Subject: robotic hand for our muscle-signal experiments

Hello,

Our biomedical engineering group studies control by muscle signals and electrical stimulation. For this we need an electrically driven robotic right hand with five fingers, a wrist and a forearm. We assemble and repair our equipment ourselves, and would build five a year.

Test subjects compare it with their own hand, so it should look and measure like an adult's: at most 220 mm from the wrist's bending axis to the longest fingertip, and 90 mm across the knuckles. The whole arm may be 460 mm long without its leads, and weigh 600 g. Each finger must close on its own, within a second when it holds nothing. The thumb must swing across the palm as well as curl. The wrist should bend at least 40 degrees up and down, and 15 degrees to each side.

With the forearm level and the back of the hand up, it must hold 0.2 kg for ten minutes. Typical objects are round, 40 to 60 mm thick. We expect 50,000 closings of each finger, in dry rooms at 15 to 30 °C.

The arm bolts to our stand by four M3 screws on a 28 mm square, with an opening between them for leads. Our controller stays outside the arm. It has eight outputs on keyed three-pin plugs at 2.54 mm pitch, each with 6 V and a position pulse every 20 ms. The supply has a 10 A fuse and a stop switch. The controller measures the current of each output and can shut it off.

Things will break. One of us should be able to change a finger in half an hour with hand tools.

We can spend about EUR 900 an arm on parts and outside work.

Kind regards,
The laboratory

**Design reasoning**

**Eight outputs, seventeen joints**

A hand that closes round a 40 to 60 mm object needs three joints in each finger and three in the thumb. With two in the wrist that makes seventeen, for eight outputs. Two go to the wrist, one to each finger and two to the thumb, which must swing and curl separately. The joints of one finger therefore share a motor.

The controller's pulses and plugs call for ordinary position servos. I take a metal-geared mini servo, 27 x 13.5 x 28 mm, which stalls at 0.37 N m and 1 A. The wrist gets a stronger kind in the same case, with 1.4 N m at stall. For a ten-minute hold I count on a quarter of stall: 0.35 N m at the wrist.

The payload lies in the curled fingers, 96 mm from the bending axis: 0.2 x 9.81 x 0.096 = 0.19 N m. A hand of about 180 g, centred about 80 mm out, adds 0.14. The total of 0.33 N m leaves little, so every gram ahead of the wrist counts.

**Finger motors behind the wrist, two abreast**

Six servos in the palm would save the lines across the wrist. Side by side they fill 81 mm of an 88 mm palm, and with drums they stand 35 mm tall in a palm about 28 mm thick. Their 107 g, some 55 mm out, would also add 0.06 N m to a wrist with 0.02 to spare. They go into the forearm.

There, each servo is 36 mm long over its lugs. With a 5.5 mm bulkhead and clearance, the pitch is 42 mm. Six in single file would make the arm about 540 mm long; three pairs make it 414 mm. The servos of a pair are turned end for end. If they faced the same way, their shafts would be 14 mm apart and the 15.4 mm drums would collide. Turned, the shafts are 19.7 mm apart.

**One line closes a finger**

A 0.5 mm braided line runs below the three pivots, on arms of 5.6, 4.4 and 2.5 mm, to a bead in the fingertip. Closing all three joints by 90 degrees takes 28.5 mm of line. On a drum with a line radius of 7 mm that is 234 of the servo's 270 degrees, or 0.67 s at 350 degrees a second.

In a hold the drum pulls 0.0925 / 0.007 = 13 N. At the open knuckle that gives 13.2 x 5.6 = 74 N mm, less 6 for the return spring. If two fingers share the payload, each carries 1 N; even at the far end of the root segment, 41 mm out, that asks for only 41 N mm.

A second line could open the finger, but would double the lines and sheaths. A torsion spring at each joint does it instead. The springs are graded: 1.15 N of pull starts the knuckle, 1.38 N the middle joint and 1.40 N the end joint. So the root segment tends to reach the object first and the others wrap it. The most stressed is the end joint's, at 32 x 10.5 / (π x 0.45³) = 1,174 MPa, or about 1,290 with the coil's curvature. I limit them to 1,300 MPa, for 100,000 strokes.

**Hinges that come apart**

Each joint is a tongue in a fork. An acetal bush through the tongue's two lugs carries the spring and turns on a stainless pin. The outer pins are bought, 2 mm thick and barbed, and a punch drives them out. No punch reaches between the knuckles, so the 3 mm pins there slide in reamed forks and are each kept by an E-clip that comes off from the palm side.

**A wrist around its own servo**

The bending servo lies across the wrist inside a carrier, and its horn is screwed to the palm. A swing servo on the swing axis would have to stand above or below that carrier, and the wrist would be about 58 mm tall. I set it 38.3 mm behind the axis and join the two by a flat link between 14 mm cranks. The wrist is then 40 mm tall over its pivot heads. The cranks stay parallel, so the ratio is one. At 20 degrees of swing the link's lever falls to 10.6 mm, and the servo's 0.7 N m current limit puts 66 N in the link. Its eyes have 10 mm² of aluminium: 6.6 MPa.

The far bending pivot floats 0.65 mm each way, so that only the horn places the hand across the wrist.

**Getting six lines past two moving axes**

A bare line 10 mm from the bending axis would change length by 7.9 mm over 45 degrees, over a quarter of a finger's stroke. Each line therefore crosses in a lined steel-coil sheath, in a free bow beside the wrist. The price is friction: I estimate that 56 to 61% of the drum's pull arrives while it winds.

The sheaths push back on the front bulkhead with what the lines pull, at worst 6 x 53 = 318 N, up to 16 mm above the frame. Two screws in its foot should not carry that, so a thrust block passes it to the first two servo cases. The adjusters in this bulkhead set a line's length over 3.3 mm. Moving a drum by one spline tooth gives 2.2 mm.

**Printed shapes, metal where it bends**

The fifteen digit segments are all different. Five arms at EUR 900 are EUR 4,500 a year, or EUR 300 a mould if nothing else were bought. They are printed, as are the palm, cover, wrist housing, carrier, bulkheads, cheeks, drums, guards and thrust block. Pivots and most line channels are drilled afterwards. ABS suits servo cases that may reach about 55 °C in a 30 °C room. In aluminium the same hand would weigh about 2.5 times as much, which breaks both the mass limit and the wrist.

The frame is different. It is a ladder with two 4 x 8 mm rails beside each servo window. In ABS that section would let the hand droop by about 6 degrees; in aluminium it is 0.2. It is milled from bar, like the end bracket. The link is laser-cut and its eyes reamed. Wrist pivots, link pins and knuckle pins are turned from 303. The return springs are wound from music wire. Servos, horns, bushes, outer pins, clips and sheath ends are bought.

**Leads, assembly and repair**

Each servo's three-core lead passes its window in a notch between two lug screws and ends in a keyed plug. The forearm has no shell, so everything on it can be reached.

The frame takes bracket, servos, bulkheads, thrust block and cheeks, then the wrist housing and carrier. The digits are built aside and pinned to the palm. The hand goes onto the wrist, then the adjusters, guards and drums are fitted and the lines threaded and knotted. The cover, on four M3 screws, comes last. To change a finger, its line is released and its clip and pin are drawn. For the middle or ring finger, the outer neighbour is unclipped first.

**Check against the brief**

- Hand: met, 200 of 220 mm from axis to tip and 79 of 90 mm across the knuckles.
- Length: met, 414 of 460 mm. Mass: met, 450 to 520 g by estimate, of 600 g.
- Separate fingers, thumb swing and curl: met, with a servo for each and 70 degrees of swing, though the curling line must be paid out by about 2 mm as the thumb swings in.
- Closing time: met, 0.67 s from the unloaded servo speed. Springs and friction take about 0.04 of its 0.37 N m, which makes it some 0.75 s of the 1 s allowed.
- Wrist: met, 45 degrees up and down for the 40 asked, and 20 to each side for 15. The sheaths' freedom at the ends of travel is to be tested.
- 0.2 kg: to be tested. The sum gives 0.33 of 0.35 N m, only with the load in the curled fingers, and leaves out the stiffness of the six sheaths. If they take more than 0.02 N m, the hand must become lighter.
- Ten minutes: to be tested. The bending motor makes 0.47² x 3 = 0.66 W.
- Round objects of 40 to 60 mm: to be tested.
- 50,000 closings: the springs are sized for it; lines, printed lips and finger servos are to be tested.
- 15 to 30 °C: to be tested with warm servos.
- Stand, plugs and supply: met, with four M3 holes on a 28 mm square, a 15 x 10 mm opening between them and eight keyed plugs. Eight stalled servos draw at most 6 x 1 + 2 x 1 = 8 A of the fuse's 10 A, as the wrist's two limit their motors to 1 A.
- Finger change in half an hour: to be tested.
- Cost: not costed. Parts and outside work must be priced and added up against the EUR 900 before an arm is ordered. Printing, standard servos and one line per finger serve it.

Weak spots that stay open: the fingertips pinch with only (13.2 x 2.5 − 3.5) / 22 = 1.3 N. With the palm up, the outer joints may curl before the knuckle. The joints have no sensors, so the controller knows only where it sent each drum. The laboratory has still to say whether its experiments allow these three. The sheaths' bows lie in the open and can snag; they need a guard, which isn't in the model yet. With both wrist servos at their current limits, the upper wrist pivot loads its ABS seat to about 41 MPa by estimate, which is near yield. It needs a wider metal insert or a lower current limit before release.

design.py (build123d, millimetres) builds the pieces and their assembly, and ends with product, the parts list, where each made piece names the folder of its shop programs. Its other words: bodies: what moves as one, the first standing still; joins: how the copies of a body hold; joints: a tree, each at 0 in the pose drawn; stops: copies that meet at the end of a range; loops: pins that close a linkage; couples: gears, screws, belts and cables; springs: their two ends; cables: drawn only; order: each copy with the way it comes from, and how far; show: about six seconds of the product at work; stands: false if it is held, hung or bolted down; mounted: what a wall, door or bench holds; yearly: how many are made in a year; spec: the ratings, loads, sizes and flows of such a product; drives: what moves each axis; tools: tool points with their payload. Part 1 of 3:

FILE: design.py
"""Five-fingered tendon hand with a two-axis wrist and an open servo forearm.

+x points to the elbow, -y to the thumb, +z out of the back of the hand. The wrist swings about the z axis.
"""
import math
from bisect import bisect
from functools import cache
from itertools import accumulate, product as pairs
from typing import NamedTuple

from build123d import *


SIDES = (1, -1)
UP, DOWN, FORE, AFT, NEAR, OFF = (0, 0, 1), (0, 0, -1), (-1, 0, 0), (1, 0, 0), (0, -1, 0), (0, 1, 0)
BASED = (Align.CENTER, Align.CENTER, Align.MIN)
HUNG = (Align.CENTER, Align.CENTER, Align.MAX)
GAP = 0.3  # between printed pieces that move
ROOF_GAP = 0.5  # over each lug, where the fork is printed on support
LEAD_CHAMFER = 0.3  # at the mouth of each seat and pocket
FAR = 30  # reach of a cut that runs out of the piece

# Servo: mini class, metal gears, 20-tooth spline. Heights are from its underside, x from its shaft.
SERVO_L, SERVO_W, SERVO_H, SERVO_CORNER = 27, 13.5, 28, 2.2
SERVO_MID = 6.9  # shaft to the middle of the case
SERVO_PLAY = 0.25
LUG_Z, LUG_T, LUG_SPAN, LUG_PITCH, LUG_ACROSS = 16, 2, 36, 32, 8.4
LUG_HOLES = [(SERVO_MID + end * LUG_PITCH / 2, s * LUG_ACROSS / 2) for end, s in pairs(SIDES, SIDES)]
BOSS_TOP, SPLINE_TOP = 29, 32
SPLINE_D, SPLINE_ROOT, SPLINE_TEETH = 5, 4.5, 20
JOURNAL_D, JOURNAL_Z = 4.4, 24
LEAD_Z, LEAD_NOTCH_W, LEAD_NOTCH = 3, 4.4, 1.7  # the lead passes each window in a notch between two lug screws
SERVO_STALL, SERVO_SQUEEZE, SERVO_SPEED, SERVO_TRAVEL = 0.37, 0.18, 350, 270  # of the digits' servos: N m at 1 A, N m while a grip is drawn, degrees a second at 6 V, degrees
# The wrist's two have the same case, with a 3 ohm coreless motor of 3.2 mN m an ampere and 17 500 rpm behind steel gears of 680:1
WRIST_STALL, WRIST_PEAK, WRIST_SPEED = 1.4, 0.7, 150  # N m at 2 A, N m at their current limit of 1 A, degrees a second
HOLD_SHARE = 0.25  # of its stall torque, which a servo holds without a time limit
SERVO_BOSS_R, CASE_SCREW_R = 5.6, 1.2
CASE_SCREWS = [(SERVO_MID + end * 11.4, s * 4.7) for end, s in pairs(SIDES, SIDES)]
HUB_Z = BOSS_TOP + 0.3
HORN_TOP, HORN_T, HORN_HUB_R, HORN_END_R, HORN_WEB = 34.2, 4, 4.75, 3.3, 0.8
HORN_HOLE = 9  # each arm of the bend horn
HORN_TAIL = (-5.6, -2.9)  # stub behind the hub of the swing horn

# Tendon drums and lines
DRUM_R, DRUM_FLANGE_R, DRUM_WEB, GROOVE_W = 6.75, 7.7, 1, 0.7
LINE_Z, DRUM_WRAP = 31.7, 54
ANCHOR_R, ANCHOR_BEND, ANCHOR_D, ANCHOR_FLARE = 5.1, 1.5, 1, 1.2  # from the groove the line curves up through the drum to a bead, and is knotted behind it
BEAD_D, BEAD_L, BEAD_BORE, BEAD_PLAY = 2.5, 1.5, 0.7, 0.1
BEAD_Z = LINE_Z + ANCHOR_BEND
DRUM_TOP = BEAD_Z + BEAD_L
GUARD_PLAY, GUARD_WALL, GUARD_MOUTH = 0.25, 0.9, 6.2  # the guard shuts the groove: its play is half the line's thickness
LINE_D, CHANNEL_D, SHEATH_D, KNOT_D = 0.5, 1.6, 1.6, 3
# A hollow M2 stem is crimped on each end of a sheath. The short one forms its own thread in the palm, and stays there. The long one passes the front bulkhead
# between two nuts, which hold it both ways and set the line's length over 3.3 mm
STEM_D, STEM_PITCH, STEM_BORE, STEM_HOLE_D, FERRULE_STEM, ADJUSTER_STEM = 2, 0.4, 0.8, 2.1, 4.5, 12
BARREL_D, BARREL_L, BARREL_FLATS, CRIMP_L = 3, 3.5, 2.5, 3
# The ferrule is crimped on at the bench, in a die that keeps its flats, and screwed in by a tube key slid over the sheath. Then the adjuster is crimped on the free end
KEY_D = 4
SPOT_D, FERRULE_PITCH = KEY_D + 2 * GAP, (KEY_D + BARREL_D) / 2 + GAP
NUT_FLATS, NUT_T, ADJUSTER_OUT = 3, 1.6, 0.5  # the last: free thread between barrel and nut when the line is new
BELL_R = 2.5  # of a channel's flared mouth
SHEATH_FRICTION, LIP_FRICTION = 0.09, 0.12  # polyethylene braid in the sheath's lining, and on smoothed ABS
LINE_SAG = (CHANNEL_D - LINE_D) / 2  # a taut line lies on the floor of its channel

# Forearm
PITCH, BULKHEAD_X, BULKHEAD_T = 42, 66, 5.5
BULKHEADS = [BULKHEAD_X + PITCH * k for k in range(3)]
BAYS = [x + (PITCH + BULKHEAD_T) / 2 for x in BULKHEADS]
SERVO_Y = 7
FRAME_W, FRAME_T, FRAME_X, FRAME_EDGE = 36, 8, 45.3, 0.6
FRAME_Z = LUG_Z - FRAME_T
FRAME_MID = LUG_Z - FRAME_T / 2
WINDOW_L, WINDOW_W, WINDOW_R = SERVO_L + 2 * SERVO_PLAY, 2 * (SERVO_Y + SERVO_PLAY) + SERVO_W, 2.2
NOTCH_CUT_W = LEAD_NOTCH_W + 1.8  # as milled, with its round corners
OPEN_BAY_END = 65
TAIL_X, TAIL_W = 194, 17  # the opening for the leads
BULKHEAD_TOP, BULKHEAD_SCREW_Y = 36, 7.8
NOTCH_Y, NOTCH_W, NOTCH_TOP = 12.5, 4, 21.5
GUIDE_Y, GUIDE_Z, GUIDE_D = 15.7, (32, 27.6, 23.2), 1.2
THRUST_W, THRUST_FOOT, THRUST_Z, THRUST_PLAY = 23, 4, (20.3, 27.8), 0.1
CHEEK_L, CHEEK_T, CHEEK_Z, CHEEK_SHOULDER, CHEEK_TOP, CHEEK_CROWN = 27.5, 5, 8, 19, 28.5, 10
CHEEK_SCREW_X, CHEEK_GRIP = 9, 2.3
BRACKET_X, BRACKET_L, BRACKET_H, BRACKET_WALL, BRACKET_EDGE = 201.5, 10.5, 38.5, 4.5, 2
BRACKET_FLOOR = BRACKET_X + BRACKET_L - BRACKET_WALL
POCKET, POCKET_Z, POCKET_R = 32, 19, 2.2
BLOCK_W, BLOCK_H, BLOCK_Z, BLOCK_L, BLOCK_R = 13, 6.5, 24.5, 4, 1
PORT_W, PORT_H, PORT_Z = 15, 10, 12
SINK_D = 6.8
MOUNT_SQUARE = 28  # four M3 for a stand
TAIL_SCREW_Y, TAIL_THREAD, TAIL_DRILL, LUG_THREAD = 12.2, 9, 10.5, 5.5
TENON_X, TENON_W = BRACKET_X - WINDOW_R, POCKET - 0.1

# Wrist
SWING_X = 38.3  # shaft of the swing servo, and the length of the link
CRANK, CRANK_ANGLE = 14, 21
CRANK_X, CRANK_Y = -CRANK * math.sin(math.radians(CRANK_ANGLE)), CRANK * math.cos(math.radians(CRANK_ANGLE))
LINK_W, LINK_T = 9, 2
BEND_X, BEND_Z = -2, 22
SWING_RANGE, SWING_STOP, BEND_RANGE = 20, 22, 45
STOP_REACH, STOP_W = 16.5, 4  # the carrier's lug that meets the neck
PIVOT_D, PIVOT_PLAY, PIVOT_HEAD_D, PIVOT_HEAD_H, PIVOT_THREAD = 4, 0.04, 7.5, 3, 4
PIVOT_RELIEF_D, PIVOT_RELIEF_W, PIVOT_SLOT_W, PIVOT_SLOT_H, PIVOT_CHAMFER = 2.3, 1, 1, 0.8, 0.4
BUSH_D, BUSH_L, BUSH_FLANGE_D, BUSH_FLANGE_T = 5.5, 4, 9.5, 0.75
ARM_W, ARM_T, ARM_GAP = 11.2, 3.5, BUSH_FLANGE_T + 0.15
BEND_FLOAT = 0.65  # the horn alone places the hand across the wrist: the far bush floats so far each way on its pivot
PIVOT_SHOULDER, LINK_PIN_SHOULDER = BUSH_L + 2 * BEND_FLOAT, LINK_T + GAP
CARRIER_Z, CARRIER_TOP, CARRIER_Y, CARRIER_REAR, CARRIER_R = 10.3, 33.7, 5, 11, 27.6
ARM_TOP, ARM_BOTTOM = CARRIER_TOP + ARM_GAP + ARM_T, CARRIER_Z - ARM_GAP - ARM_T
NECK_X, POST_X, NECK_STEP = 13, 21, 20
WALL_X, WALL_TOP = 26, 29
WALL_REAR = SWING_X - SERVO_W / 2 - SERVO_PLAY
DECK_REAR = SWING_X + SERVO_W / 2 + SERVO_PLAY
HOUSING_Y, HOUSING_FAR_Y, HOUSING_TOP, HOUSING_END = 24, 26.2, 19, 66.5
HOUSING_SCREWS, HOUSING_GRIP, HOUSING_HOLE_D, WALL_EDGE_R, RAIL_EDGE = (50, 61.5), 2.2, 3.2, 0.9, 0.8
SEAT_PLAY, SEAT_R, SEAT_LEAD, LEDGE_Y, LEDGE_T = 0.03, 2, 0.8, 14.5, 2  # milled seat of the frame: play a side, corners, lead-in, and its ledges
ARM_SEAM_Z, ARM_SEAM_END = 33.2, 27.5  # along the neck, under the upper arm
NEAR_CHEEK_Y, NEAR_CHEEK_T, FAR_CHEEK_Y, CHEEK_LEAD = -21, 3, 19, 0.8  # their inner faces, and the lead-in at their ends
NEAR_CHEEK_END, FAR_CHEEK_END = 5, 6
BEND_SERVO_Y = NEAR_CHEEK_Y + HORN_TOP
CARRIER_FAR_Y = FAR_CHEEK_Y - BUSH_FLANGE_T - BEND_FLOAT
OPENING = ((FAR_CHEEK_Y, 23.5), (17.5, 26.5), (14.5, 28.5), (-8.5, 28.5), (-19.5, 22.5), (NEAR_CHEEK_Y, 19.5))  # y, radius from the bend axis
OPENING_LIPS = (12, -10.2)  # above and below the axis its wall runs upright, which blunts its edges
INSERT_D, INSERT_L = 4, 4  # heat-set M3
PILOT_D = 1.7  # for 2.2 tapping screws


class Spring(NamedTuple):
    wire: float
    coil_d: float
    turns: int
    legs: tuple  # rear, front
    preload: float  # degrees
    sleeve_d: float  # the bush that it hangs on


class Hinge(NamedTuple):
    """A tongue in a fork. A bush through the tongue's two lugs carries the torsion spring between them and turns on the pin."""
    radius: float
    pin_d: float
    pin_l: float
    arm: float  # tendon below the pin
    lip: float  # radius of the lips that the tendon runs over
    travel: float
    lug: float  # outer face of each lug
    spring: Spring
    lean: float = 0  # of the stop face


class Digit(NamedTuple):
    root: tuple  # first pivot
    fan: float  # toward the little finger
    dip: float  # toward the palm side
    roll: float
    lengths: tuple  # from pivot to pivot, and on to the tip
    hinges: tuple
    pins_from: tuple  # the side that each pin goes in from
    rows: tuple  # skin: distance from the root, width, underside, back


PIN_PLAY, PIN_RIM, PIN_HEAD_H = 0.05, 0.5, 0.5  # in its bush, and the head's overhang and height
BARB_L, BARB_RISE, BARBS = 0.5, 0.07, 3
# No punch reaches between the fingers, so a knuckle's pin slides in its fork and is kept by an E-clip, DIN 6799 size 2.3, which comes off from the palm side
CLIP_GROOVE_D, CLIP_D, CLIP_T = 2.3, 6, 0.6
CLIP_GROOVE_W = CLIP_T + 0.05
KNUCKLE_PIN_PLAY, KNUCKLE_PIN_FLOAT, KNUCKLE_PIN_END = 0.03, 0.1, 0.8  # across, along, and the length of its head and of its tail
LEG_HOLE_D, COIL_GAP, HOOD_RISE = 1.4, 0.01, 3  # the last in degrees
# Music wire, stress relieved. At full travel each stays under 1300 MPa, the limit for 100 000 strokes
# They are graded from the root outward: a pull of 1.15 N starts the knuckle, 1.38 N the middle joint and 1.4 N the end joint. So the root segment meets an
# object first and the others wrap it. The knuckle's preload of 6.4 N mm lifts the heaviest finger, which asks 5.3 if solid
KNUCKLE_SPRING, FINGER_SPRING = Spring(0.6, 7, 6, (4.2, 9), 37, 4.5), Spring(0.55, 5.8, 6, (3.5, 7), 41, 3.5)
TIP_SPRING, BASE_SPRING = Spring(0.45, 3.7, 8, (2.6, 6), 45, 3), Spring(0.7, 7.2, 7, (4.4, 9), 74, 5)
SPRING_MODULUS = 206000
# The tendon's arms fall from the knuckle to the tip as the levers do, so that a finger wraps what it holds
KNUCKLE = Hinge(4, 3, 13, 5.6, 3, 90, 4.25, KNUCKLE_SPRING, 34)
CLIP_Z = KNUCKLE.pin_l + KNUCKLE_PIN_FLOAT  # from the head of a knuckle's pin to its groove
FINGER_JOINT = Hinge(3.4, 2, 11.5, 4.4, 2.5, 90, 3.6, FINGER_SPRING)
TIP_JOINT = Hinge(3, 2, 11.5, 2.5, 1.5, 90, 3.7, TIP_SPRING)
THUMB_MIDDLE_JOINT, THUMB_END_JOINT = FINGER_JOINT._replace(pin_l=12, arm=5.6, travel=60), TIP_JOINT._replace(travel=80)
BASE_JOINT = Hinge(4.5, 3, 18, 8, 2.5, 70, 5.4, BASE_SPRING)
BASE_RECESS_W, BASE_RECESS_RUN = 7, 3
BASE_TONGUE_Y, BASE_HEAD_Y, BASE_LINE_Y = -5.3, 4, 1.6  # along the base pivot: its tongue, its pin's head, and the line that swings it
# The thumb's own line crosses the base pivot on top of the pin, in a lane beside the tongue: it cannot swing the base, and holds it against the base's line
CROSSING_W, CROSSING_Z = 1.4, (BASE_JOINT.pin_d + LINE_D) / 2
CROSSING_Y = BASE_TONGUE_Y + BASE_JOINT.lug + CROSSING_W / 2
INNER_CHEEK_Y, INNER_CHEEK_R, PUNCH_D = BASE_HEAD_Y - BASE_JOINT.pin_l, 3.8, 2.5  # it lies under the palm's skin; a punch reaches the pin from inside the palm
FINGER_HINGES, DIGIT_FULLNESS = (KNUCKLE, FINGER_JOINT, TIP_JOINT), 2.3
SIDE_SEAM, SIDE_SEAM_W, SIDE_SEAM_DEPTH, SIDE_SEAM_ENDS = (2, -0.08), 0.45, 0.3, (4.5, 5.5)  # along each side of a finger's root segment: its level and slope
FINGERS = {
    "Index": Digit((-107, -24, 29), -3.5, 0, 0, (39.5, 24, 22.5), FINGER_HINGES, (1, -1, -1), (
        (-6, 16.4, -8.8, 8.2), (6, 16.4, -9, 7.8), (20, 14.8, -8.4, 6.8), (31, 14, -7.6, 6.5), (38, 14.2, -7.2, 6.8), (50, 13, -7, 6), (61, 12.6, -6.2, 6.1),
        (71, 12.4, -6.4, 5.4), (77, 11.4, -5.2, 5))),
    "Middle": Digit((-111.2, -3, 31.5), 4, 1, 4, (41.3, 27, 22.5), FINGER_HINGES, (1, -1, -1), (
        (-7.5, 17, -10.4, 7.8), (5.5, 17, -10.6, 7.6), (20.5, 15.6, -9.9, 6.7), (32.5, 14.6, -8.4, 6.6), (40.5, 14.2, -7.3, 6.8), (53.5, 13, -7, 6), (66.5, 12.6, -5.9, 6.2),
        (75.5, 12.4, -5.8, 5.8), (81.5, 11.4, -4.7, 5.6))),
    "Ring": Digit((-106.5, 17.7, 28.5), 14.3, 0.5, 8, (36, 27.5, 25.5), FINGER_HINGES, (-1, -1, -1), (
        (-7, 16.2, -9, 8.2), (5, 16.2, -9.4, 7.8), (18, 15, -8.8, 7), (28, 14.2, -7.6, 6.6), (35, 14, -7, 6.8), (48, 13, -6.8, 6), (62, 12.6, -6, 6.2),
        (72, 12.4, -5.6, 6), (79.5, 11.2, -4, 6.2))),
    "Little": Digit((-95, 36.8, 24.5), 13.3, 0.5, 12, (29, 17.5, 21.5), FINGER_HINGES, (-1, -1, -1), (
        (-5, 14.4, -7.8, 6.8), (7, 14, -7.8, 6.6), (17, 13, -7.2, 6), (27, 12.8, -6.4, 6.1), (36, 11.8, -6, 5.4), (45, 12.2, -5.6, 6),
        (53, 11.4, -5.2, 5.6), (59.5, 10, -3.4, 5.6))),
}
THUMB = Digit((-65.5, -59.2, 16), -42.5, 10, -60, (29, 24), (THUMB_MIDDLE_JOINT, THUMB_END_JOINT), (1, 1), (
    (-6, 17.2, -8, 9.4), (4, 17, -8.8, 8.8), (14, 15.8, -8.2, 7.4), (24, 14.6, -7.2, 6.8), (31, 14.4, -6.8, 7.2), (38, 13.2, -7, 5.6), (45.5, 11.8, -5.6, 5.2)))
THUMB_BASE = Digit((-26, -35.8, 23.5), -46, 0, 0, (), (BASE_JOINT,), (1,), ())
THUMB_BASE_ROWS = (  # along it, inner side, outer side, underside, back, fullness
    (-7, -15, 7, -11, 9, 2.8), (6, -19, 6, -12.5, 9.2, 2.8), (17, -30, 3.4, -13.5, 8.4, 2.9), (26, -33, 1.4, -14, 6.8, 2.9), (32, -28.5, 0.2, -14.5, 4.8, 2.6),
    (36, -23, -0.8, -15, 3.4, 2.4), (41, -20.4, -2.4, -15.6, 2, 2.2), (50, -19.5, -4, -17, 0, 2.2))
SEAM_Y, SEAM_R, SEAM_FLARE = -6.2, 17, 0.62  # the cone about the base pivot that parts thumb from palm
WEB_FLAT_Y = -27.5  # where the thumb's web ends
BASE_KNOT, BASE_KNOT_MOUTH = (19.5, -0.5, -0.5), (19.5, 5, 5)
LONG_CHANNEL_D, LONG_TAPER = 2.6, 5  # too long to drill, the thumb's own channel is printed wide between two throats
PALM_ROWS = (  # x, thumb side, little-finger side, palm, back, fullness
    (-111, -32, 44, 20.5, 35, 4.5), (-104, -32.5, 45.3, 19.5, 35.9, 4.5), (-95, -32.6, 46, 18.5, 37.3, 4.5), (-86, -32.8, 46.3, 18, 38.8, 4.3), (-78, -34.5, 45.3, 17, 39.8, 4),
    (-70, -41, 43.8, 16, 40, 3.6), (-60, -46.5, 41.2, 13.5, 39.7, 3.6), (-48, -48.5, 37.7, 11, 38.8, 3.8), (-36, -47.5, 32.7, 9.5, 37.5, 4), (-26, -43.5, 27.7, 9.5, 36.8, 4),
    (-18, -39.5, 24.5, 10, 36.4, 4), (-11, -35.5, 23, 10, 36, 4), (-7, -31.5, 22.8, 10.5, 35.4, 4), (-5, -27, 22.6, 12, 34.4, 4))
CROWN_Y, ARCH = -5, 0.004  # the hand arches across its width
KNUCKLE_RISE, KNUCKLE_WIDTH, KNUCKLE_FADE = 4.3, 7.3, 18
WEB_X, WEB_Y, WEB_DIP, WEB_WIDTH = -68, -41, 4.5, 11  # the hollow between thumb and index finger
LANE = 12  # half the width of a finger's socket
PALM_FLOORS = ((-50, 13.6), (-64, 17), (-80, 19.6), (-100, 21.4))  # steps of the floor inside: front end and level
LOW_FLOOR_Y, LOW_FLOOR = 21, 15.5  # under the little finger's line
PALM_ROOM = ((-39, -13), (-55, -17), (-57, -28), (-82, -29), (-83, -14), (-94, -13), (-94, 8), (-86, 16), (-82, 24), (-76, 27), (-75, 39), (-54, 33), (-52, 20), (-39, 16))
CHANNEL_L = {"Index": 24.5, "Middle": 17, "Ring": 18, "Little": 20.2}  # from each knuckle back to the room
FINGER_SEAT_X = -31  # in the wrist opening, beyond the end of the bend servo
FINGER_SEATS = {**{name: (14.5, 16 + k * FERRULE_PITCH) for k, name in enumerate(("Index", "Ring", "Middle"))}, "Little": (17.5, 13)}  # y, z
THUMB_SEATS = {"Thumb": (-8.5, -29, 23), "Thumb base": (-8.5, -29.3, 16.5)}  # in the heel
BLIND_HOLE_D, HOOD_HOLE = 2.6, (-32.4, 15, 31.5)  # one in the heel, and the floor of the one behind the hood
COVER_T, COVER_GAP = 2.2, 0.2
COVER_REAR, COVER_NEAR, COVER_FAR = -34.6, -34.2, 41.1  # its sharp corners are blunted to here
COVER_Z, COVER_APEX = 33, (-46, 5, 5)  # level of its outline, and the point that its edges lean toward
COVER_OUTLINE = ((-125, -27.3), (-78.9, -28.1), (-55.6, -25.7), (-51.8, -33.2), (-44.9, -30.9), (-42.9, -12.2), (-35.3, -14), (-36.8, -5.4), (-35.4, 22.4), (-41.5, 33.4),
                 (-57.1, 37.8), (-77.7, 44.1), (-94.6, 47.2), (-125, 47.4))
HOOD = ((-58, -9, 15, 38.7, 37.4), (-33, -7, 16.5, 41.7, 40.2))  # x, near and far edge of its top, and their heights
HOOD_FOOT, HOOD_NEAR, HOOD_FAR, HOOD_T = 8, 14, 6, 1.8  # how far its flanks run down and out
COVER_SCREWS = (((-89.2, -21, 37.4), 8), ((-48.7, -21.4, 37.1), 10), ((-83, 32.6, 34.5), -22), ((-45.6, 24.4, 33.4), -22))  # seat, tilt about x
COVER_GRIP, COVER_PAD_D = 2.8, 7.4


# ---------------------------------------------------------------- sculpted skins
def digit_frame(digit, k=0):
    """At pivot k: x runs to the tip, y along the pin, z out of the back."""
    return Pos(digit.root) * Rot(Z=180 - digit.fan) * Rot(Y=digit.dip) * Rot(X=digit.roll) * Pos(sum(digit.lengths[:k]), 0, 0)


def point(place, *at):
    return (place * Pos(*at)).position


def way(place, *along):
    return point(place, *along) - place.position


def even(rows, count):
    """Rows at even steps, on curves that pass through the given ones and never overshoot them."""
    steps = [math.hypot(b[0] - a[0], max(abs(v - u) for u, v in zip(a[1:5], b[1:5]))) for a, b in zip(rows, rows[1:])]
    rates = [[(v - u) / h for u, v in zip(a, b)] for a, b, h in zip(rows, rows[1:], steps)]
    slopes = [rates[0], *([2 * p * q / (p + q) if p * q > 0 else 0 for p, q in zip(a, b)] for a, b in zip(rates, rates[1:])), rates[-1]]
    out = []
    for i in range(count):
        s, k = i * sum(steps) / (count - 1), 0
        while k < len(steps) - 1 and s > steps[k]:
            s, k = s - steps[k], k + 1
        t, h = s / steps[k], steps[k]
        out.append([(1 + 2 * t) * (1 - t) ** 2 * a + t * (1 - t) ** 2 * h * p + t * t * (3 - 2 * t) * b + t * t * (t - 1) * h * q
                    for a, b, p, q in zip(rows[k], rows[k + 1], slopes[k], slopes[k + 1])])
    return out


def skin_section(x, y0, y1, z0, z1, fullness, points, relief):
    """A closed outline across x; fullness 2 is an ellipse. relief(x, y, up) lifts it."""
    fine = []
    for k in range(401):
        turn = math.pi * (k / 200 - 0.5)
        across, up = (math.copysign(abs(round(v, 9)) ** (2 / fullness), v) for v in (math.cos(turn), math.sin(turn)))
        y = (y0 + y1 + (y1 - y0) * across) / 2
        fine.append(Vector(x, y, (z0 + z1 + (z1 - z0) * up) / 2 + (relief(x, y, up) if relief else 0)))
    run = [0, *accumulate((b - a).length for a, b in zip(fine, fine[1:]))]
    spots = [(bisect(run, s := run[-1] * k / points) - 1, s) for k in range(points)]
    knots = [fine[i] + (fine[i + 1] - fine[i]) * ((s - run[i]) / (run[i + 1] - run[i])) for i, s in spots]
    return Wire([Edge.make_spline(knots, periodic=True, parameters=list(range(points + 1)))])


def skin(rows, count, points, relief=None):
    return Solid.make_loft([skin_section(*row, points, relief) for row in even(rows, count)])


@cache
def digit_skin(digit):
    """A whole finger, closed by a dome that rises a little toward the nail."""
    rows = [(x, -w / 2, w / 2, z0, z1, DIGIT_FULLNESS) for x, w, z0, z1 in digit.rows]
    x, _, half, z0, z1, _ = rows[-1]
    mid, high, dome = (z0 + z1) / 2, (z1 - z0) / 2, sum(digit.lengths) - x
    for share in (0.92, 0.8, 0.6, 0.4, 0.15):
        ahead = math.sqrt(1 - share ** 2)
        rows.append((x + dome * ahead, -half * share, half * share, mid + ahead / 2 - high * share, mid + ahead / 2 + high * share, 2.2))
    return skin(rows, 30, 12)


def palm_relief(x, y, up):
    """The arch of the hand, the web of the thumb, and a ridge that runs back from each knuckle."""
    rise = -WEB_DIP * math.exp(-((x - WEB_X) ** 2 + (y - WEB_Y) ** 2) / WEB_WIDTH ** 2)
    for finger in FINGERS.values():
        behind = x - finger.root[0]
        aside = y - finger.root[1] + behind * math.tan(math.radians(finger.fan))
        rise += KNUCKLE_RISE * math.exp(-(aside / KNUCKLE_WIDTH) ** 2 - (max(behind, 0) / KNUCKLE_FADE) ** 2)
    return rise * max(up, 0) ** 2 - ARCH * (y - CROWN_Y) ** 2


@cache
def palm_skin():
    return skin(PALM_ROWS, 20, 44, palm_relief)


# ---------------------------------------------------------------- features
def side_plane(place, y=0):
    """Sketch plane with the x and z of a place; it faces -y."""
    return Plane(place * Pos(0, y, 0) * Rot(X=90))


def block(x0, x1, y0, y1, z0, z1, mode=Mode.ADD):
    with Locations(((x0 + x1) / 2, (y0 + y1) / 2, (z0 + z1) / 2)):
        Box(abs(x1 - x0), abs(y1 - y0), abs(z1 - z0), mode=mode)


def bore(start, end, d, before=0, past=0):
    """A round hole from one point to another."""
    start, run = Vector(start), Vector(end) - Vector(start)
    with Locations(Plane(start - run.normalized() * before, z_dir=run)):
        Cylinder(d / 2, run.length + before + past, align=BASED, mode=Mode.SUBTRACT)


def lead_in(at, out, d):
    """Chamfer at the mouth of a hole that opens toward out."""
    deep = 2 * LEAD_CHAMFER
    with Locations(Plane(Vector(at) - Vector(out) * deep, z_dir=out)):
        Cone(d / 2 - LEAD_CHAMFER, d / 2 + LEAD_CHAMFER + 0.05, deep + 0.05, align=BASED, mode=Mode.SUBTRACT)


def bell(at, out, radius=BELL_R, on=1.8):
    """A channel flares from at toward out, on an arc of 60 degrees, and runs on at that width."""
    throat = CHANNEL_D / 2 + 0.02
    arc = [(throat + radius * (1 - math.cos(a)), radius * math.sin(a)) for a in (0, math.pi / 6, math.pi / 3)]
    place, (wide, long) = Plane(at, z_dir=out).location, arc[-1]
    with BuildSketch() as section:
        with BuildLine():
            ThreePointArc(*arc)
            Polyline(arc[-1], (wide, long + on), (0, long + on), (0, 0), arc[0])
        make_face()
    revolve(side_plane(place) * section.sketch, Axis(at, out), mode=Mode.SUBTRACT)


def edges_at(piece, *middles):
    return [piece.edges().filter_by(GeomType.LINE).sort_by(lambda edge: (edge.center() - Vector(middle)).length)[0] for middle in middles]


def outline(points, radius=0):
    with BuildSketch() as sketch:
        with BuildLine():
            Polyline(*points, close=True)
        make_face()
        if radius:
            fillet(sketch.vertices(), radius)
    return sketch.sketch


def lever_outline(reach, hub_r, end_r, both=False):
    """A hub with one or two tapering arms along x."""
    sine = (hub_r - end_r) / reach
    cosine = math.sqrt(1 - sine * sine)
    with BuildSketch() as sketch:
        Circle(hub_r)
        for s in SIDES[:1 + both]:
            with Locations((s * reach, 0)):
                Circle(end_r)
            add(outline([(s * hub_r * sine, -hub_r * cosine), (s * (reach + end_r * sine), -end_r * cosine),
                         (s * (reach + end_r * sine), end_r * cosine), (s * hub_r * sine, hub_r * cosine)][::s]))
    return sketch.sketch


SPLINE_POINTS = [((SPLINE_ROOT, SPLINE_D)[k % 2] / 2 * math.cos(math.pi * k / SPLINE_TEETH), (SPLINE_ROOT, SPLINE_D)[k % 2] / 2 * math.sin(math.pi * k / SPLINE_TEETH))
                 for k in range(2 * SPLINE_TEETH)]


def spline_socket():
    extrude(Plane.XY.offset(BOSS_TOP) * outline(SPLINE_POINTS), SPLINE_TOP - BOSS_TOP, dir=(0, 0, 1), mode=Mode.SUBTRACT)
    bore((0, 0, BOSS_TOP), (0, 0, HORN_TOP + 1), 2.2)


# ---------------------------------------------------------------- finger joints
def mitre(hinge):
    """Slope of the two faces under a pivot, which close at the end of its travel."""
    return math.tan(math.radians(hinge.travel / 2 + 0.5))


def stop_face(hinge):
    """From the level of the pin to above the back: here two segments butt when the finger is straight."""
    knee = hinge.radius + ROOF_GAP + GAP
    top = (-hinge.radius + (FAR - knee) * math.tan(math.radians(hinge.lean)), FAR)
    return [(-hinge.radius, 0), *([(-hinge.radius, knee)] if hinge.lean else []), top]


def behind_outline(hinge):
    with BuildSketch() as sketch:
        add(outline([(0, 0), *stop_face(hinge), (-4 * FAR, FAR), (-4 * FAR, -FAR), (FAR * mitre(hinge), -FAR)]))
        Circle(hinge.radius, mode=Mode.SUBTRACT)
    return sketch.sketch


def ahead_outline(hinge):
    with BuildSketch() as sketch:
        add(outline([(0, 0), (-FAR * mitre(hinge), -FAR), (4 * FAR, -FAR), (4 * FAR, FAR), *stop_face(hinge)[::-1]]))
        Circle(hinge.radius + GAP)
    return sketch.sketch


def corner_outline(radius):
    """The room that a lug sweeps: round ahead of the pin and above it, open behind and below."""
    with BuildSketch() as sketch:
        with Locations((radius, radius)):
            Rectangle(FAR, FAR, align=(Align.MAX, Align.MAX))
        fillet(sketch.vertices().sort_by(Axis((0, 0, 0), (1, 1, 0)))[-1], radius)
    return sketch.sketch


def lug_outline(hinge):
    with BuildSketch() as sketch:
        Circle(hinge.radius)
        Rectangle(hinge.radius + 1.5, 2 * hinge.radius, align=(Align.MAX, Align.CENTER))
    return sketch.sketch


def coil_width(spring):
    return spring.turns * (spring.wire + COIL_GAP)


def coil_sag(spring):
    """The legs press the coils down until they hang on the bush."""
    return (spring.coil_d - spring.wire - spring.sleeve_d) / 2 - 0.03


def spring_torque(hinge, angle=0):
    """N mm."""
    spring = hinge.spring
    return SPRING_MODULUS * spring.wire ** 4 / (64 * spring.coil_d * spring.turns) * math.radians(spring.preload + angle)


def leg_tip(hinge, s):
    """End of the spring's front (1) or rear (-1) leg."""
    spring = hinge.spring
    return s * spring.legs[s > 0], s * coil_width(spring) / 2, spring.coil_d / 2 - coil_sag(spring)


def fork(place, hinge):
    """Root end of a segment, with a funnelled hole for the spring's front leg, which bears on its roof."""
    extrude(side_plane(place) * behind_outline(hinge), 2 * FAR, both=True, mode=Mode.SUBTRACT)
    extrude(side_plane(place) * corner_outline(hinge.radius + ROOF_GAP), hinge.lug + GAP, both=True, mode=Mode.SUBTRACT)
    bore(point(place, 0, -FAR, 0), point(place, 0, FAR, 0), hinge.pin_d)
    x, y, z = leg_tip(hinge, 1)
    z -= (LEG_HOLE_D - hinge.spring.wire) / 2
    bore(point(place, hinge.radius / 2, y, z), point(place, x + 1, y, z), LEG_HOLE_D)
    with Locations(Plane(point(place, hinge.radius + 1.2, y, z + 0.1), z_dir=way(place, *FORE))):
        Cone(LEG_HOLE_D / 2 - 0.2, LEG_HOLE_D, 2.6, align=BASED, mode=Mode.SUBTRACT)


def socket(place, hinge, y0=-FAR, y1=FAR):
    """Clears the room of the next segment."""
    extrude(side_plane(place, y0) * ahead_outline(hinge), y1 - y0, dir=way(place, 0, 1, 0), mode=Mode.SUBTRACT)


def tongue(place, hinge):
    """Two lugs under one hood. Pushed up between them, the spring winds itself against the hood, which keeps it wound until the next segment takes its front leg."""
    spring, (rear, _, z) = hinge.spring, leg_tip(hinge, -1)
    extrude(side_plane(place) * lug_outline(hinge), hinge.lug, both=True)
    roof, back, front, low = z + spring.wire / 2, rear - coil_sag(spring) - 0.2, hinge.radius / 3, -max(hinge.radius + 2, hinge.arm)
    pocket = outline([(back, roof), (rear + 0.8, roof), (front, roof + (front - rear) * math.tan(math.radians(HOOD_RISE))), (front, hinge.radius),
                      (hinge.radius + 0.1, hinge.radius), (hinge.radius + 0.1, low), (back, low)])
    extrude(side_plane(place) * pocket, (coil_width(spring) + 1.5 * spring.wire) / 2, both=True, mode=Mode.SUBTRACT)
    bore(point(place, 0, -hinge.lug, 0), point(place, 0, hinge.lug, 0), spring.sleeve_d, 0.1, 0.1)


def lip_x(hinge):
    """Where the lips begin, ahead of the pivot and behind it. When the joint is shut they join in one arc."""
    return max((hinge.arm + LINE_D / 2 + hinge.lip) * mitre(hinge), hinge.radius + ROOF_GAP + hinge.lip / 2)


def mouth(place, hinge, s, y=0):
    """Middle of the tendon channel where it starts to flare, ahead of (1) or behind (-1) a pivot."""
    return point(place, s * lip_x(hinge), y, LINE_SAG - hinge.arm)


def lip(place, hinge, s, y=0):
    bell(mouth(place, hinge, s, y), way(place, -s, 0, 0), hinge.lip, max(lip_x(hinge) - hinge.lip - hinge.radius, 0) + 1)


def take_up(hinge):
    """Length of line that shuts a joint."""
    half, wrap = math.radians(hinge.travel / 2), hinge.lip + LINE_D / 2
    return 2 * (lip_x(hinge) * (1 - math.cos(half)) + (hinge.arm + wrap) * math.sin(half) - wrap * half)


def knot_x(digit):
    return digit.lengths[-1] / 2


def channel(digit, k):
    """Both ends of the tendon channel in segment k."""
    start = mouth(Location(), digit.hinges[k], 1)
    return start, mouth(Pos(digit.lengths[k], 0, 0), digit.hinges[k + 1], -1) if k + 1 < len(digit.hinges) else Vector(knot_x(digit), 0, start.Z)


def side_seams(digit):
    level, slope = SIDE_SEAM
    places = [SIDE_SEAM_ENDS[0] + (digit.lengths[0] - sum(SIDE_SEAM_ENDS)) * k / 6 for k in range(7)]
    rows = even([(x, w, z0, z1, 0) for x, w, z0, z1 in digit.rows], 200)
    floor = []
    for x in places:
        _, w, z0, z1, _ = min(rows, key=lambda row: abs(row[0] - x))
        floor.append((x, w / 2 * (1 - abs((2 * (level + slope * x) - z0 - z1) / (z1 - z0)) ** DIGIT_FULLNESS) ** (1 / DIGIT_FULLNESS) - SIDE_SEAM_DEPTH))
    for s in SIDES:
        groove = outline([(x, s * y) for x, y in (*floor, (places[-1] + 1, LANE), (places[0] - 1, LANE))])
        extrude(Plane((0, 0, level), x_dir=(1, 0, slope), z_dir=(-slope, 0, 1)) * groove, SIDE_SEAM_W / 2, both=True, mode=Mode.SUBTRACT)


def segment(digit, k):
    """Segment k of a digit, about its own root pivot."""
    here, there, hinge, (start, end) = Location(), Pos(digit.lengths[k], 0, 0), digit.hinges[k], channel(digit, k)
    with BuildPart() as piece:
        add(Pos(-sum(digit.lengths[:k]), 0, 0) * digit_skin(digit))
        fork(here, hinge)
        for s in SIDES:
            extrude(side_plane(here, s * hinge.pin_l / 2) * corner_outline(hinge.radius - 0.6), FAR, dir=(0, s, 0), mode=Mode.SUBTRACT)
        lead_in((0, digit.pins_from[k] * hinge.pin_l / 2, 0), (0, digit.pins_from[k], 0), hinge.pin_d)
        if hinge == KNUCKLE:
            side_seams(digit)
        if k + 1 < len(digit.hinges):
            socket(there, digit.hinges[k + 1])
            tongue(there, digit.hinges[k + 1])
            lip(there, digit.hinges[k + 1], -1)
        else:
            bore(end + Vector(0, 0, KNOT_D / 2), (end.X, 0, -FAR), KNOT_D)  # the line's end bead lies under the pad
        lip(here, hinge, 1)
        bore(start, end, CHANNEL_D, 1, 1)
    return piece.part


def make_index_proximal():
    return segment(FINGERS["Index"], 0)


def make_index_medial():
    return segment(FINGERS["Index"], 1)


def make_index_distal():
    return segment(FINGERS["Index"], 2)


def make_middle_proximal():
    return segment(FINGERS["Middle"], 0)


def make_middle_medial():
    return segment(FINGERS["Middle"], 1)


def make_middle_distal():
    return segment(FINGERS["Middle"], 2)


def make_ring_proximal():
    return segment(FINGERS["Ring"], 0)


def make_ring_medial():
    return segment(FINGERS["Ring"], 1)


def make_ring_distal():
    return segment(FINGERS["Ring"], 2)


def make_little_proximal():
    return segment(FINGERS["Little"], 0)


def make_little_medial():
    return segment(FINGERS["Little"], 1)


def make_little_distal():
    return segment(FINGERS["Little"], 2)


def make_thumb_proximal():
    return segment(THUMB, 0)


def make_thumb_distal():
    return segment(THUMB, 1)


BASE_PLACE = digit_frame(THUMB_BASE)
BASE_HINGE = BASE_PLACE * Pos(0, BASE_TONGUE_Y, 0)
THUMB_ON_BASE = BASE_PLACE.inverse() * digit_frame(THUMB)


def crossing(place, s):
    """Where the thumb's own line leaves its channel, ahead of (1) or behind (-1) the base pivot."""
    return point(place, s * (BASE_JOINT.radius + BELL_R), CROSSING_Y, CROSSING_Z)


def base_channels():
    """In the thumb's base: the thumb's own line, and the line that swings the base."""
    return (crossing(Location(), 1), mouth(THUMB_ON_BASE, THUMB_MIDDLE_JOINT, -1)), (mouth(Location(), BASE_JOINT, 1, BASE_LINE_Y), Vector(BASE_KNOT))


def make_thumb_base():
    here, y = Location(), SEAM_Y + GAP
    with BuildSketch() as cheek:
        Circle(INNER_CHEEK_R)
        with Locations((0, INNER_CHEEK_R)):
            Rectangle(2 * FAR, FAR, align=(Align.MIN, Align.MAX))
    with BuildPart() as palm_side:
        revolve(outline([(0, y), (SEAM_R + GAP, y), (SEAM_R + GAP + FAR * SEAM_FLARE, y - FAR), (0, y - FAR)]), Axis.Y)
        extrude(side_plane(here, INNER_CHEEK_Y) * cheek.sketch, FAR, dir=OFF, mode=Mode.SUBTRACT)
    with BuildPart() as piece:
        add(skin(THUMB_BASE_ROWS, 18, 16))
        add(palm_side.part, mode=Mode.SUBTRACT)
        block(0, 2 * FAR, WEB_FLAT_Y, -2 * FAR, -FAR, FAR, Mode.SUBTRACT)
        fork(Pos(0, BASE_TONGUE_Y, 0), BASE_JOINT)
        extrude(side_plane(here, CROSSING_Y) * corner_outline(BASE_JOINT.radius + ROOF_GAP), CROSSING_W / 2, both=True, mode=Mode.SUBTRACT)
        with BuildSketch(side_plane(here, BASE_HEAD_Y)):  # recess of the pin's head
            with Locations(Rot(Z=45) * Pos(BASE_RECESS_RUN / 2, 0)):
                SlotCenterToCenter(BASE_RECESS_RUN, BASE_RECESS_W)
        extrude(amount=-FAR, mode=Mode.SUBTRACT)
        lead_in((0, BASE_HEAD_Y, 0), OFF, BASE_JOINT.pin_d)
        socket(THUMB_ON_BASE, THUMB_MIDDLE_JOINT)
        tongue(THUMB_ON_BASE, THUMB_MIDDLE_JOINT)
        extrude(side_plane(here, -1) * outline([(-6, 7), (15, 5), (15, FAR), (-6, FAR)]), 0.6, both=True, mode=Mode.SUBTRACT)  # slot along its back
        curl, swing = base_channels()
        for (start, end), run_in in ((curl, 1), (swing, 5)):
            bell(start, FORE)
            bore(start, end, CHANNEL_D, run_in, 1)
        run = curl[1] - curl[0]
        belly = outline([(0, 0), (LONG_CHANNEL_D / 2, LONG_TAPER), (LONG_CHANNEL_D / 2, run.length - LONG_TAPER), (0, run.length)])
        revolve(side_plane(Plane(curl[0], z_dir=run).location) * belly, Axis(curl[0], run), mode=Mode.SUBTRACT)
        lip(THUMB_ON_BASE, THUMB_MIDDLE_JOINT, -1)
        bore(BASE_KNOT, BASE_KNOT_MOUTH, KNOT_D, 1.2)
    return piece.part


def make_knuckle_pin():
    """z = 0 is under the head."""
    r, head, end = (KNUCKLE.pin_d - KNUCKLE_PIN_PLAY) / 2, KNUCKLE.pin_d / 2 + PIN_RIM, CLIP_Z + CLIP_GROOVE_W + KNUCKLE_PIN_END
    with BuildPart() as piece:
        Cylinder(head, KNUCKLE_PIN_END, align=HUNG)
        Cylinder(r, end, align=BASED)
        chamfer(piece.edges().sort_by(Axis.Z)[-1], LEAD_CHAMFER)
        with BuildSketch(Plane.XY.offset(CLIP_Z)):
            Circle(head)
            Circle(CLIP_GROOVE_D / 2, mode=Mode.SUBTRACT)
        extrude(amount=CLIP_GROOVE_W, mode=Mode.SUBTRACT)
    return piece.part


def torsion_spring(hinge):
    """Coils about y, with a leg each way over the top."""
    spring = hinge.spring
    with BuildPart() as piece:
        with Locations(Pos(0, 0, -coil_sag(spring)) * Rot(X=90)):
            Cylinder((spring.coil_d + spring.wire) / 2 + 0.02, coil_width(spring) + spring.wire + 0.04)
            Cylinder((spring.coil_d - spring.wire) / 2 - 0.02, FAR, mode=Mode.SUBTRACT)
        for s in SIDES:
            x, y, z = leg_tip(hinge, s)
            with Locations(Plane((0, y, z), z_dir=(s, 0, 0))):
                Cylinder(spring.wire / 2, abs(x), align=BASED)
    return piece.part


def make_knuckle_spring():
    return torsion_spring(KNUCKLE)


def make_finger_spring():
    return torsion_spring(FINGER_JOINT)


def make_tip_spring():
    return torsion_spring(TIP_JOINT)


def make_thumb_base_spring():
    return torsion_spring(BASE_JOINT)


# ---------------------------------------------------------------- palm and cover
COVER_PLACES = [Pos(seat) * Rot(X=tilt) for seat, tilt in COVER_SCREWS]


def palm_run(name):
    """A line's way through the palm: the sheath's seat and the far end of its channel; for a finger, on across the room and through the channel behind its knuckle."""
    if name in THUMB_SEATS:
        return [Vector(THUMB_SEATS[name]), crossing(BASE_PLACE, -1) if name == "Thumb" else mouth(BASE_PLACE, BASE_JOINT, -1, BASE_LINE_Y)]
    seat, place = Vector(FINGER_SEAT_X, *FINGER_SEATS[name]), digit_frame(FINGERS[name])
    entry = point(place, BELL_R - 0.5 - CHANNEL_L[name], 0, LINE_SAG - KNUCKLE.arm)
    out = seat + (entry - seat) * 0.42 if name == "Little" else Vector(PALM_ROOM[0][0] + 1.5, seat.Y, seat.Z)
    return [seat, out, entry, mouth(place, KNUCKLE, -1)]


def knuckle_sockets(hinge):
    for name, finger in FINGERS.items():
        socket(digit_frame(finger), hinge, -FAR if name == "Little" else -LANE, LANE)


@cache
def cover_room(margin, depth):
    """All that lies within the cover's outline, down to a depth under the skin."""
    with BuildSketch(Plane.XY.offset(COVER_Z - margin)) as plan:
        add(outline(COVER_OUTLINE))
        if margin:
            offset(amount=margin, kind=Kind.INTERSECTION)
    with BuildPart() as room:
        loft([plan.sketch.scale(share, about=COVER_APEX) for share in (0.7, 1.5)], ruled=True)
        add(Pos(0, 0, -depth) * palm_skin(), mode=Mode.SUBTRACT)
    return room.part


def hood(wall):
    with BuildPart() as shape:
        for k, (x, near, far, near_z, far_z) in enumerate(HOOD):
            spread = 1 if k else 0.3
            with BuildSketch(Plane.YZ.offset(x + (1 if wall else 0))):
                Polygon((near - HOOD_NEAR * spread + 2 * wall, near_z - HOOD_FOOT - wall), (far + HOOD_FAR * spread - wall, far_z - HOOD_FOOT - wall),
                        (far - wall / 2, far_z - wall), (near + wall / 2, near_z - wall), align=None)
        loft(ruled=True)
    return shape.part

def make_palm():
    bend_axis, roof = Axis((BEND_X, 0, BEND_Z), (0, 1, 0)), INNER_CHEEK_R + ROOF_GAP
    with BuildPart() as room:
        extrude(Plane.XY * outline(PALM_ROOM, 2), 2 * FAR, dir=(0, 0, 1))
        for (rear, _), (front, level) in zip(((0, 0), *PALM_FLOORS), PALM_FLOORS):
            block(rear, front, -2 * FAR, LOW_FLOOR_Y if front > PALM_FLOORS[-1][0] else 2 * FAR, 0, level, Mode.SUBTRACT)
        block(0, -4 * FAR, LOW_FLOOR_Y, 2 * FAR, 0, LOW_FLOOR, Mode.SUBTRACT)
    with BuildPart() as piece:
        add(palm_skin())
        add(cover_room(COVER_GAP, COVER_T + COVER_GAP), mode=Mode.SUBTRACT)
        add(room.part, mode=Mode.SUBTRACT)
        # wrist cheeks, and the opening between them
        with BuildSketch(Plane.XZ.offset(-NEAR_CHEEK_Y)):
            with Locations((NEAR_CHEEK_END, BEND_Z)):
                RectangleRounded(17, 26, 3, align=(Align.MAX, Align.CENTER))
        extrude(amount=NEAR_CHEEK_T)
        with BuildSketch(Plane.XZ.offset(-FAR_CHEEK_Y)):
            with Locations((FAR_CHEEK_END, BEND_Z + 0.5)):
                RectangleRounded(31, 19, 8, align=(Align.MAX, Align.CENTER))
        extrude(amount=-ARM_T)
        revolve(Plane.XY.offset(BEND_Z) * outline([(BEND_X, FAR_CHEEK_Y), *((BEND_X + r, y) for y, r in OPENING), (BEND_X, NEAR_CHEEK_Y)]), bend_axis, mode=Mode.SUBTRACT)
        for level in OPENING_LIPS:
            plan = outline([(BEND_X, FAR_CHEEK_Y), *((BEND_X - math.sqrt(r ** 2 - level ** 2), y) for y, r in OPENING), (BEND_X, NEAR_CHEEK_Y)])
            extrude(Plane.XY.offset(BEND_Z) * plan, FAR, dir=UP if level > 0 else DOWN, mode=Mode.SUBTRACT)
        link_room = outline([(FAR, BEND_Z + 8), (BEND_X - 9.5, BEND_Z + 8), (BEND_X - 21.5, BEND_Z + 16), (FAR, BEND_Z + 16)])
        extrude(Plane.XZ.offset(1 - FAR_CHEEK_Y) * link_room, FAR, dir=(0, 1, 0), mode=Mode.SUBTRACT)
        bore((BEND_X, 0, BEND_Z), (BEND_X, FAR, BEND_Z), BUSH_D)
        lead_in((BEND_X, FAR_CHEEK_Y, BEND_Z), NEAR, BUSH_D)
        bore((BEND_X, FAR_CHEEK_Y + BUSH_L - BUSH_FLANGE_T, BEND_Z), (BEND_X, FAR, BEND_Z), PIVOT_HEAD_D + 1)
        for x, y, s in ((NEAR_CHEEK_END, NEAR_CHEEK_Y, -1), (FAR_CHEEK_END, FAR_CHEEK_Y, 1)):
            extrude(outline([(x - 3 * CHEEK_LEAD, y - s * CHEEK_LEAD / 2), (x + 2 * CHEEK_LEAD, y + 2 * s * CHEEK_LEAD), (x + 2 * CHEEK_LEAD, y - s * CHEEK_LEAD / 2)]),
                    2 * FAR, dir=UP, mode=Mode.SUBTRACT)
        for s in SIDES:
            bore((BEND_X, 0, BEND_Z + s * HORN_HOLE), (BEND_X, -FAR, BEND_Z + s * HORN_HOLE), 2.8)
        # thumb socket
        socket(BASE_PLACE, BASE_JOINT, SEAM_Y, FAR)
        cone = Plane(BASE_PLACE * Rot(Y=-60)) * outline([(SEAM_R - SEAM_FLARE, SEAM_Y + 1), (2 * FAR, SEAM_Y + 1), (2 * FAR, SEAM_Y - FAR), (SEAM_R + FAR * SEAM_FLARE, SEAM_Y - FAR)])
        revolve(cone, Axis(BASE_PLACE.position, way(BASE_PLACE, 0, 1, 0)), 190, mode=Mode.SUBTRACT)
        under_skin = ahead_outline(BASE_JOINT) & outline([(-FAR, -FAR), (FAR, -FAR), (FAR, roof), (-FAR, roof)])
        extrude(side_plane(BASE_PLACE, INNER_CHEEK_Y - GAP) * under_skin, SEAM_Y + 1 - INNER_CHEEK_Y, dir=way(BASE_PLACE, *OFF), mode=Mode.SUBTRACT)
        gusset = outline([(0, roof + GAP), (0, roof - 2), (BASE_JOINT.radius / 2 + GAP, roof - 2), (BASE_JOINT.radius / 2 + GAP, roof + GAP)])  # ties the inner lug to the skin
        extrude(side_plane(BASE_HINGE, -BASE_JOINT.lug) * gusset, SEAM_Y - BASE_TONGUE_Y + BASE_JOINT.lug, dir=way(BASE_PLACE, *OFF))
        tongue(BASE_HINGE, BASE_JOINT)
        bore(point(BASE_PLACE, 0, INNER_CHEEK_Y, 0), point(BASE_PLACE, 0, -FAR - 3, 0), PUNCH_D)
        bore(point(BASE_PLACE, -15, -1.5, 7.5), point(BASE_PLACE, -15, -1.5, FAR), BLIND_HOLE_D)
        bore(HOOD_HOLE, Vector(HOOD_HOLE) + Vector(UP) * FAR, BLIND_HOLE_D)
        # knuckles; only the cover has the leaning part of their stop faces
        knuckle_sockets(KNUCKLE._replace(lean=0))
        for finger in FINGERS.values():
            tongue(digit_frame(finger), KNUCKLE)
        # tendon channels with flared mouths, each the pilot hole of its sheath's ferrule
        for name in (*FINGER_SEATS, *THUMB_SEATS):
            seat, out, *knuckle = palm_run(name)
            into = (out - seat).normalized()
            bore(seat, seat - into * 6, SPOT_D)
            lead_in(seat, -into, CHANNEL_D)
            bell(out, into if knuckle else way(BASE_PLACE, *AFT), on=0.5 if name == "Thumb" else 1.8)
            bore(seat, out, CHANNEL_D, 0, 1)
            if knuckle:
                place = digit_frame(FINGERS[name])
                bell(knuckle[0], way(place, *FORE), on=2.5)
                lip(place, KNUCKLE, -1)
                bore(*knuckle, CHANNEL_D, 1, 1)
        # seats and inserts for the cover
        for place in COVER_PLACES:
            bore(point(place, 0, 0, -COVER_GRIP), point(place, 0, 0, 2), COVER_PAD_D + 2 * COVER_GAP)
            bore(place.position, point(place, 0, 0, -COVER_GRIP - INSERT_L - 0.8), INSERT_D)
            lead_in(point(place, 0, 0, -COVER_GRIP), way(place, *UP), INSERT_D)
    return piece.part


def make_cover():
    with BuildPart() as piece:
        add(palm_skin())
        add(hood(0))
        add(cover_room(0, COVER_T), mode=Mode.INTERSECT)
        add(hood(HOOD_T), mode=Mode.SUBTRACT)
        block(COVER_OUTLINE[0][0], COVER_REAR, COVER_NEAR, COVER_FAR, 0, 2 * FAR, Mode.INTERSECT)
        knuckle_sockets(KNUCKLE)
        for place in COVER_PLACES:
            with Locations(place * Pos(0, 0, -COVER_GRIP)):
                Cylinder(COVER_PAD_D / 2, COVER_GRIP - 0.9, align=BASED)
            bore(place.position, point(place, 0, 0, 3), 6)
            bore(place.position, point(place, 0, 0, -COVER_GRIP), 3.4, 1, 1)
    return piece.part


# ---------------------------------------------------------------- wrist
def make_wrist_carrier():
    seat_y, half = BEND_SERVO_Y - LUG_Z, SERVO_W / 2 + SERVO_PLAY
    with BuildPart() as piece:
        # frame round the bend servo
        with BuildSketch(Plane.XZ.offset(-seat_y)):
            with Locations((BEND_X, BEND_Z)):
                Circle(CARRIER_R)
            with Locations((CARRIER_REAR, CARRIER_Z)):
                Rectangle(2 * FAR, CARRIER_TOP - CARRIER_Z, align=(Align.MAX, Align.MIN), mode=Mode.INTERSECT)
        extrude(amount=seat_y - CARRIER_Y)
        chamfer(piece.edges().filter_by(Axis.Y).filter_by_position(Axis.X, -FAR, -FAR / 2), 1.2)
        # pads of the swing pivots, and the side arm for the link
        for z0, z1 in ((CARRIER_Z, BEND_Z - half), (BEND_Z + half, CARRIER_TOP)):
            with Locations((0, 0, z0)):
                Cylinder(ARM_W / 2, z1 - z0, align=BASED)
        arm = outline([(-12.5, 0), (4, 0), (4, CARRIER_FAR_Y), (-9.5, CARRIER_FAR_Y)], 2)
        extrude(Plane.XY.offset(BEND_Z + half) * arm, CARRIER_TOP - BEND_Z - half, dir=(0, 0, 1))
        # lug that stops the swing toward the little finger; the link stops it the other way
        stop = outline([(0, ARM_W / 2), (STOP_REACH, ARM_W / 2), (STOP_REACH, ARM_W / 2 + STOP_W), (0, ARM_W / 2 + 2 * STOP_W)])
        extrude(Plane.XY.offset(BEND_Z + half) * Rot(Z=SWING_STOP) * stop, CARRIER_TOP - BEND_Z - half, dir=(0, 0, 1))
        with Locations((CRANK_X, CRANK_Y, CARRIER_TOP)):
            Cylinder(3.7, HORN_TOP - CARRIER_TOP, align=BASED)
        # hanger of the far bend pivot
        with BuildSketch(Plane.XZ.offset(-CARRIER_FAR_Y)):
            with Locations((BEND_X - 0.5, BEND_Z)):
                Circle(4.5)
                Rectangle(9, half + 1, align=(Align.CENTER, Align.MIN))
        extrude(amount=CARRIER_FAR_Y - BEND_SERVO_Y - GAP)
        block(BEND_X - SERVO_MID - WINDOW_L / 2, BEND_X - SERVO_MID + WINDOW_L / 2, -FAR, BEND_SERVO_Y + GAP, BEND_Z - half, BEND_Z + half, Mode.SUBTRACT)
        chamfer(edges_at(piece, *((BEND_X - SERVO_MID + s * WINDOW_L / 2, seat_y, BEND_Z) for s in SIDES)), LEAD_CHAMFER)
        block(BEND_X, BEND_X - SERVO_MID + WINDOW_L / 2 + LEAD_NOTCH, -FAR, CARRIER_Y + 1, BEND_Z - LEAD_NOTCH_W / 2, BEND_Z + LEAD_NOTCH_W / 2, Mode.SUBTRACT)
        for x, z in LUG_HOLES:
            bore((BEND_X - x, -FAR, BEND_Z + z), (BEND_X - x, CARRIER_Y + 1, BEND_Z + z), PILOT_D)
        bore((0, 0, 0), (0, 0, ARM_TOP), INSERT_D)
        bore((CRANK_X, CRANK_Y, HORN_TOP), (CRANK_X, CRANK_Y, HORN_TOP - INSERT_L - 0.5), INSERT_D)
        bore((BEND_X, BEND_SERVO_Y, BEND_Z), (BEND_X, FAR, BEND_Z), INSERT_D)
        for place in (*PIVOTS, LINK_PINS[0]):
            lead_in(place.position, way(place, *UP), INSERT_D)
    return piece.part
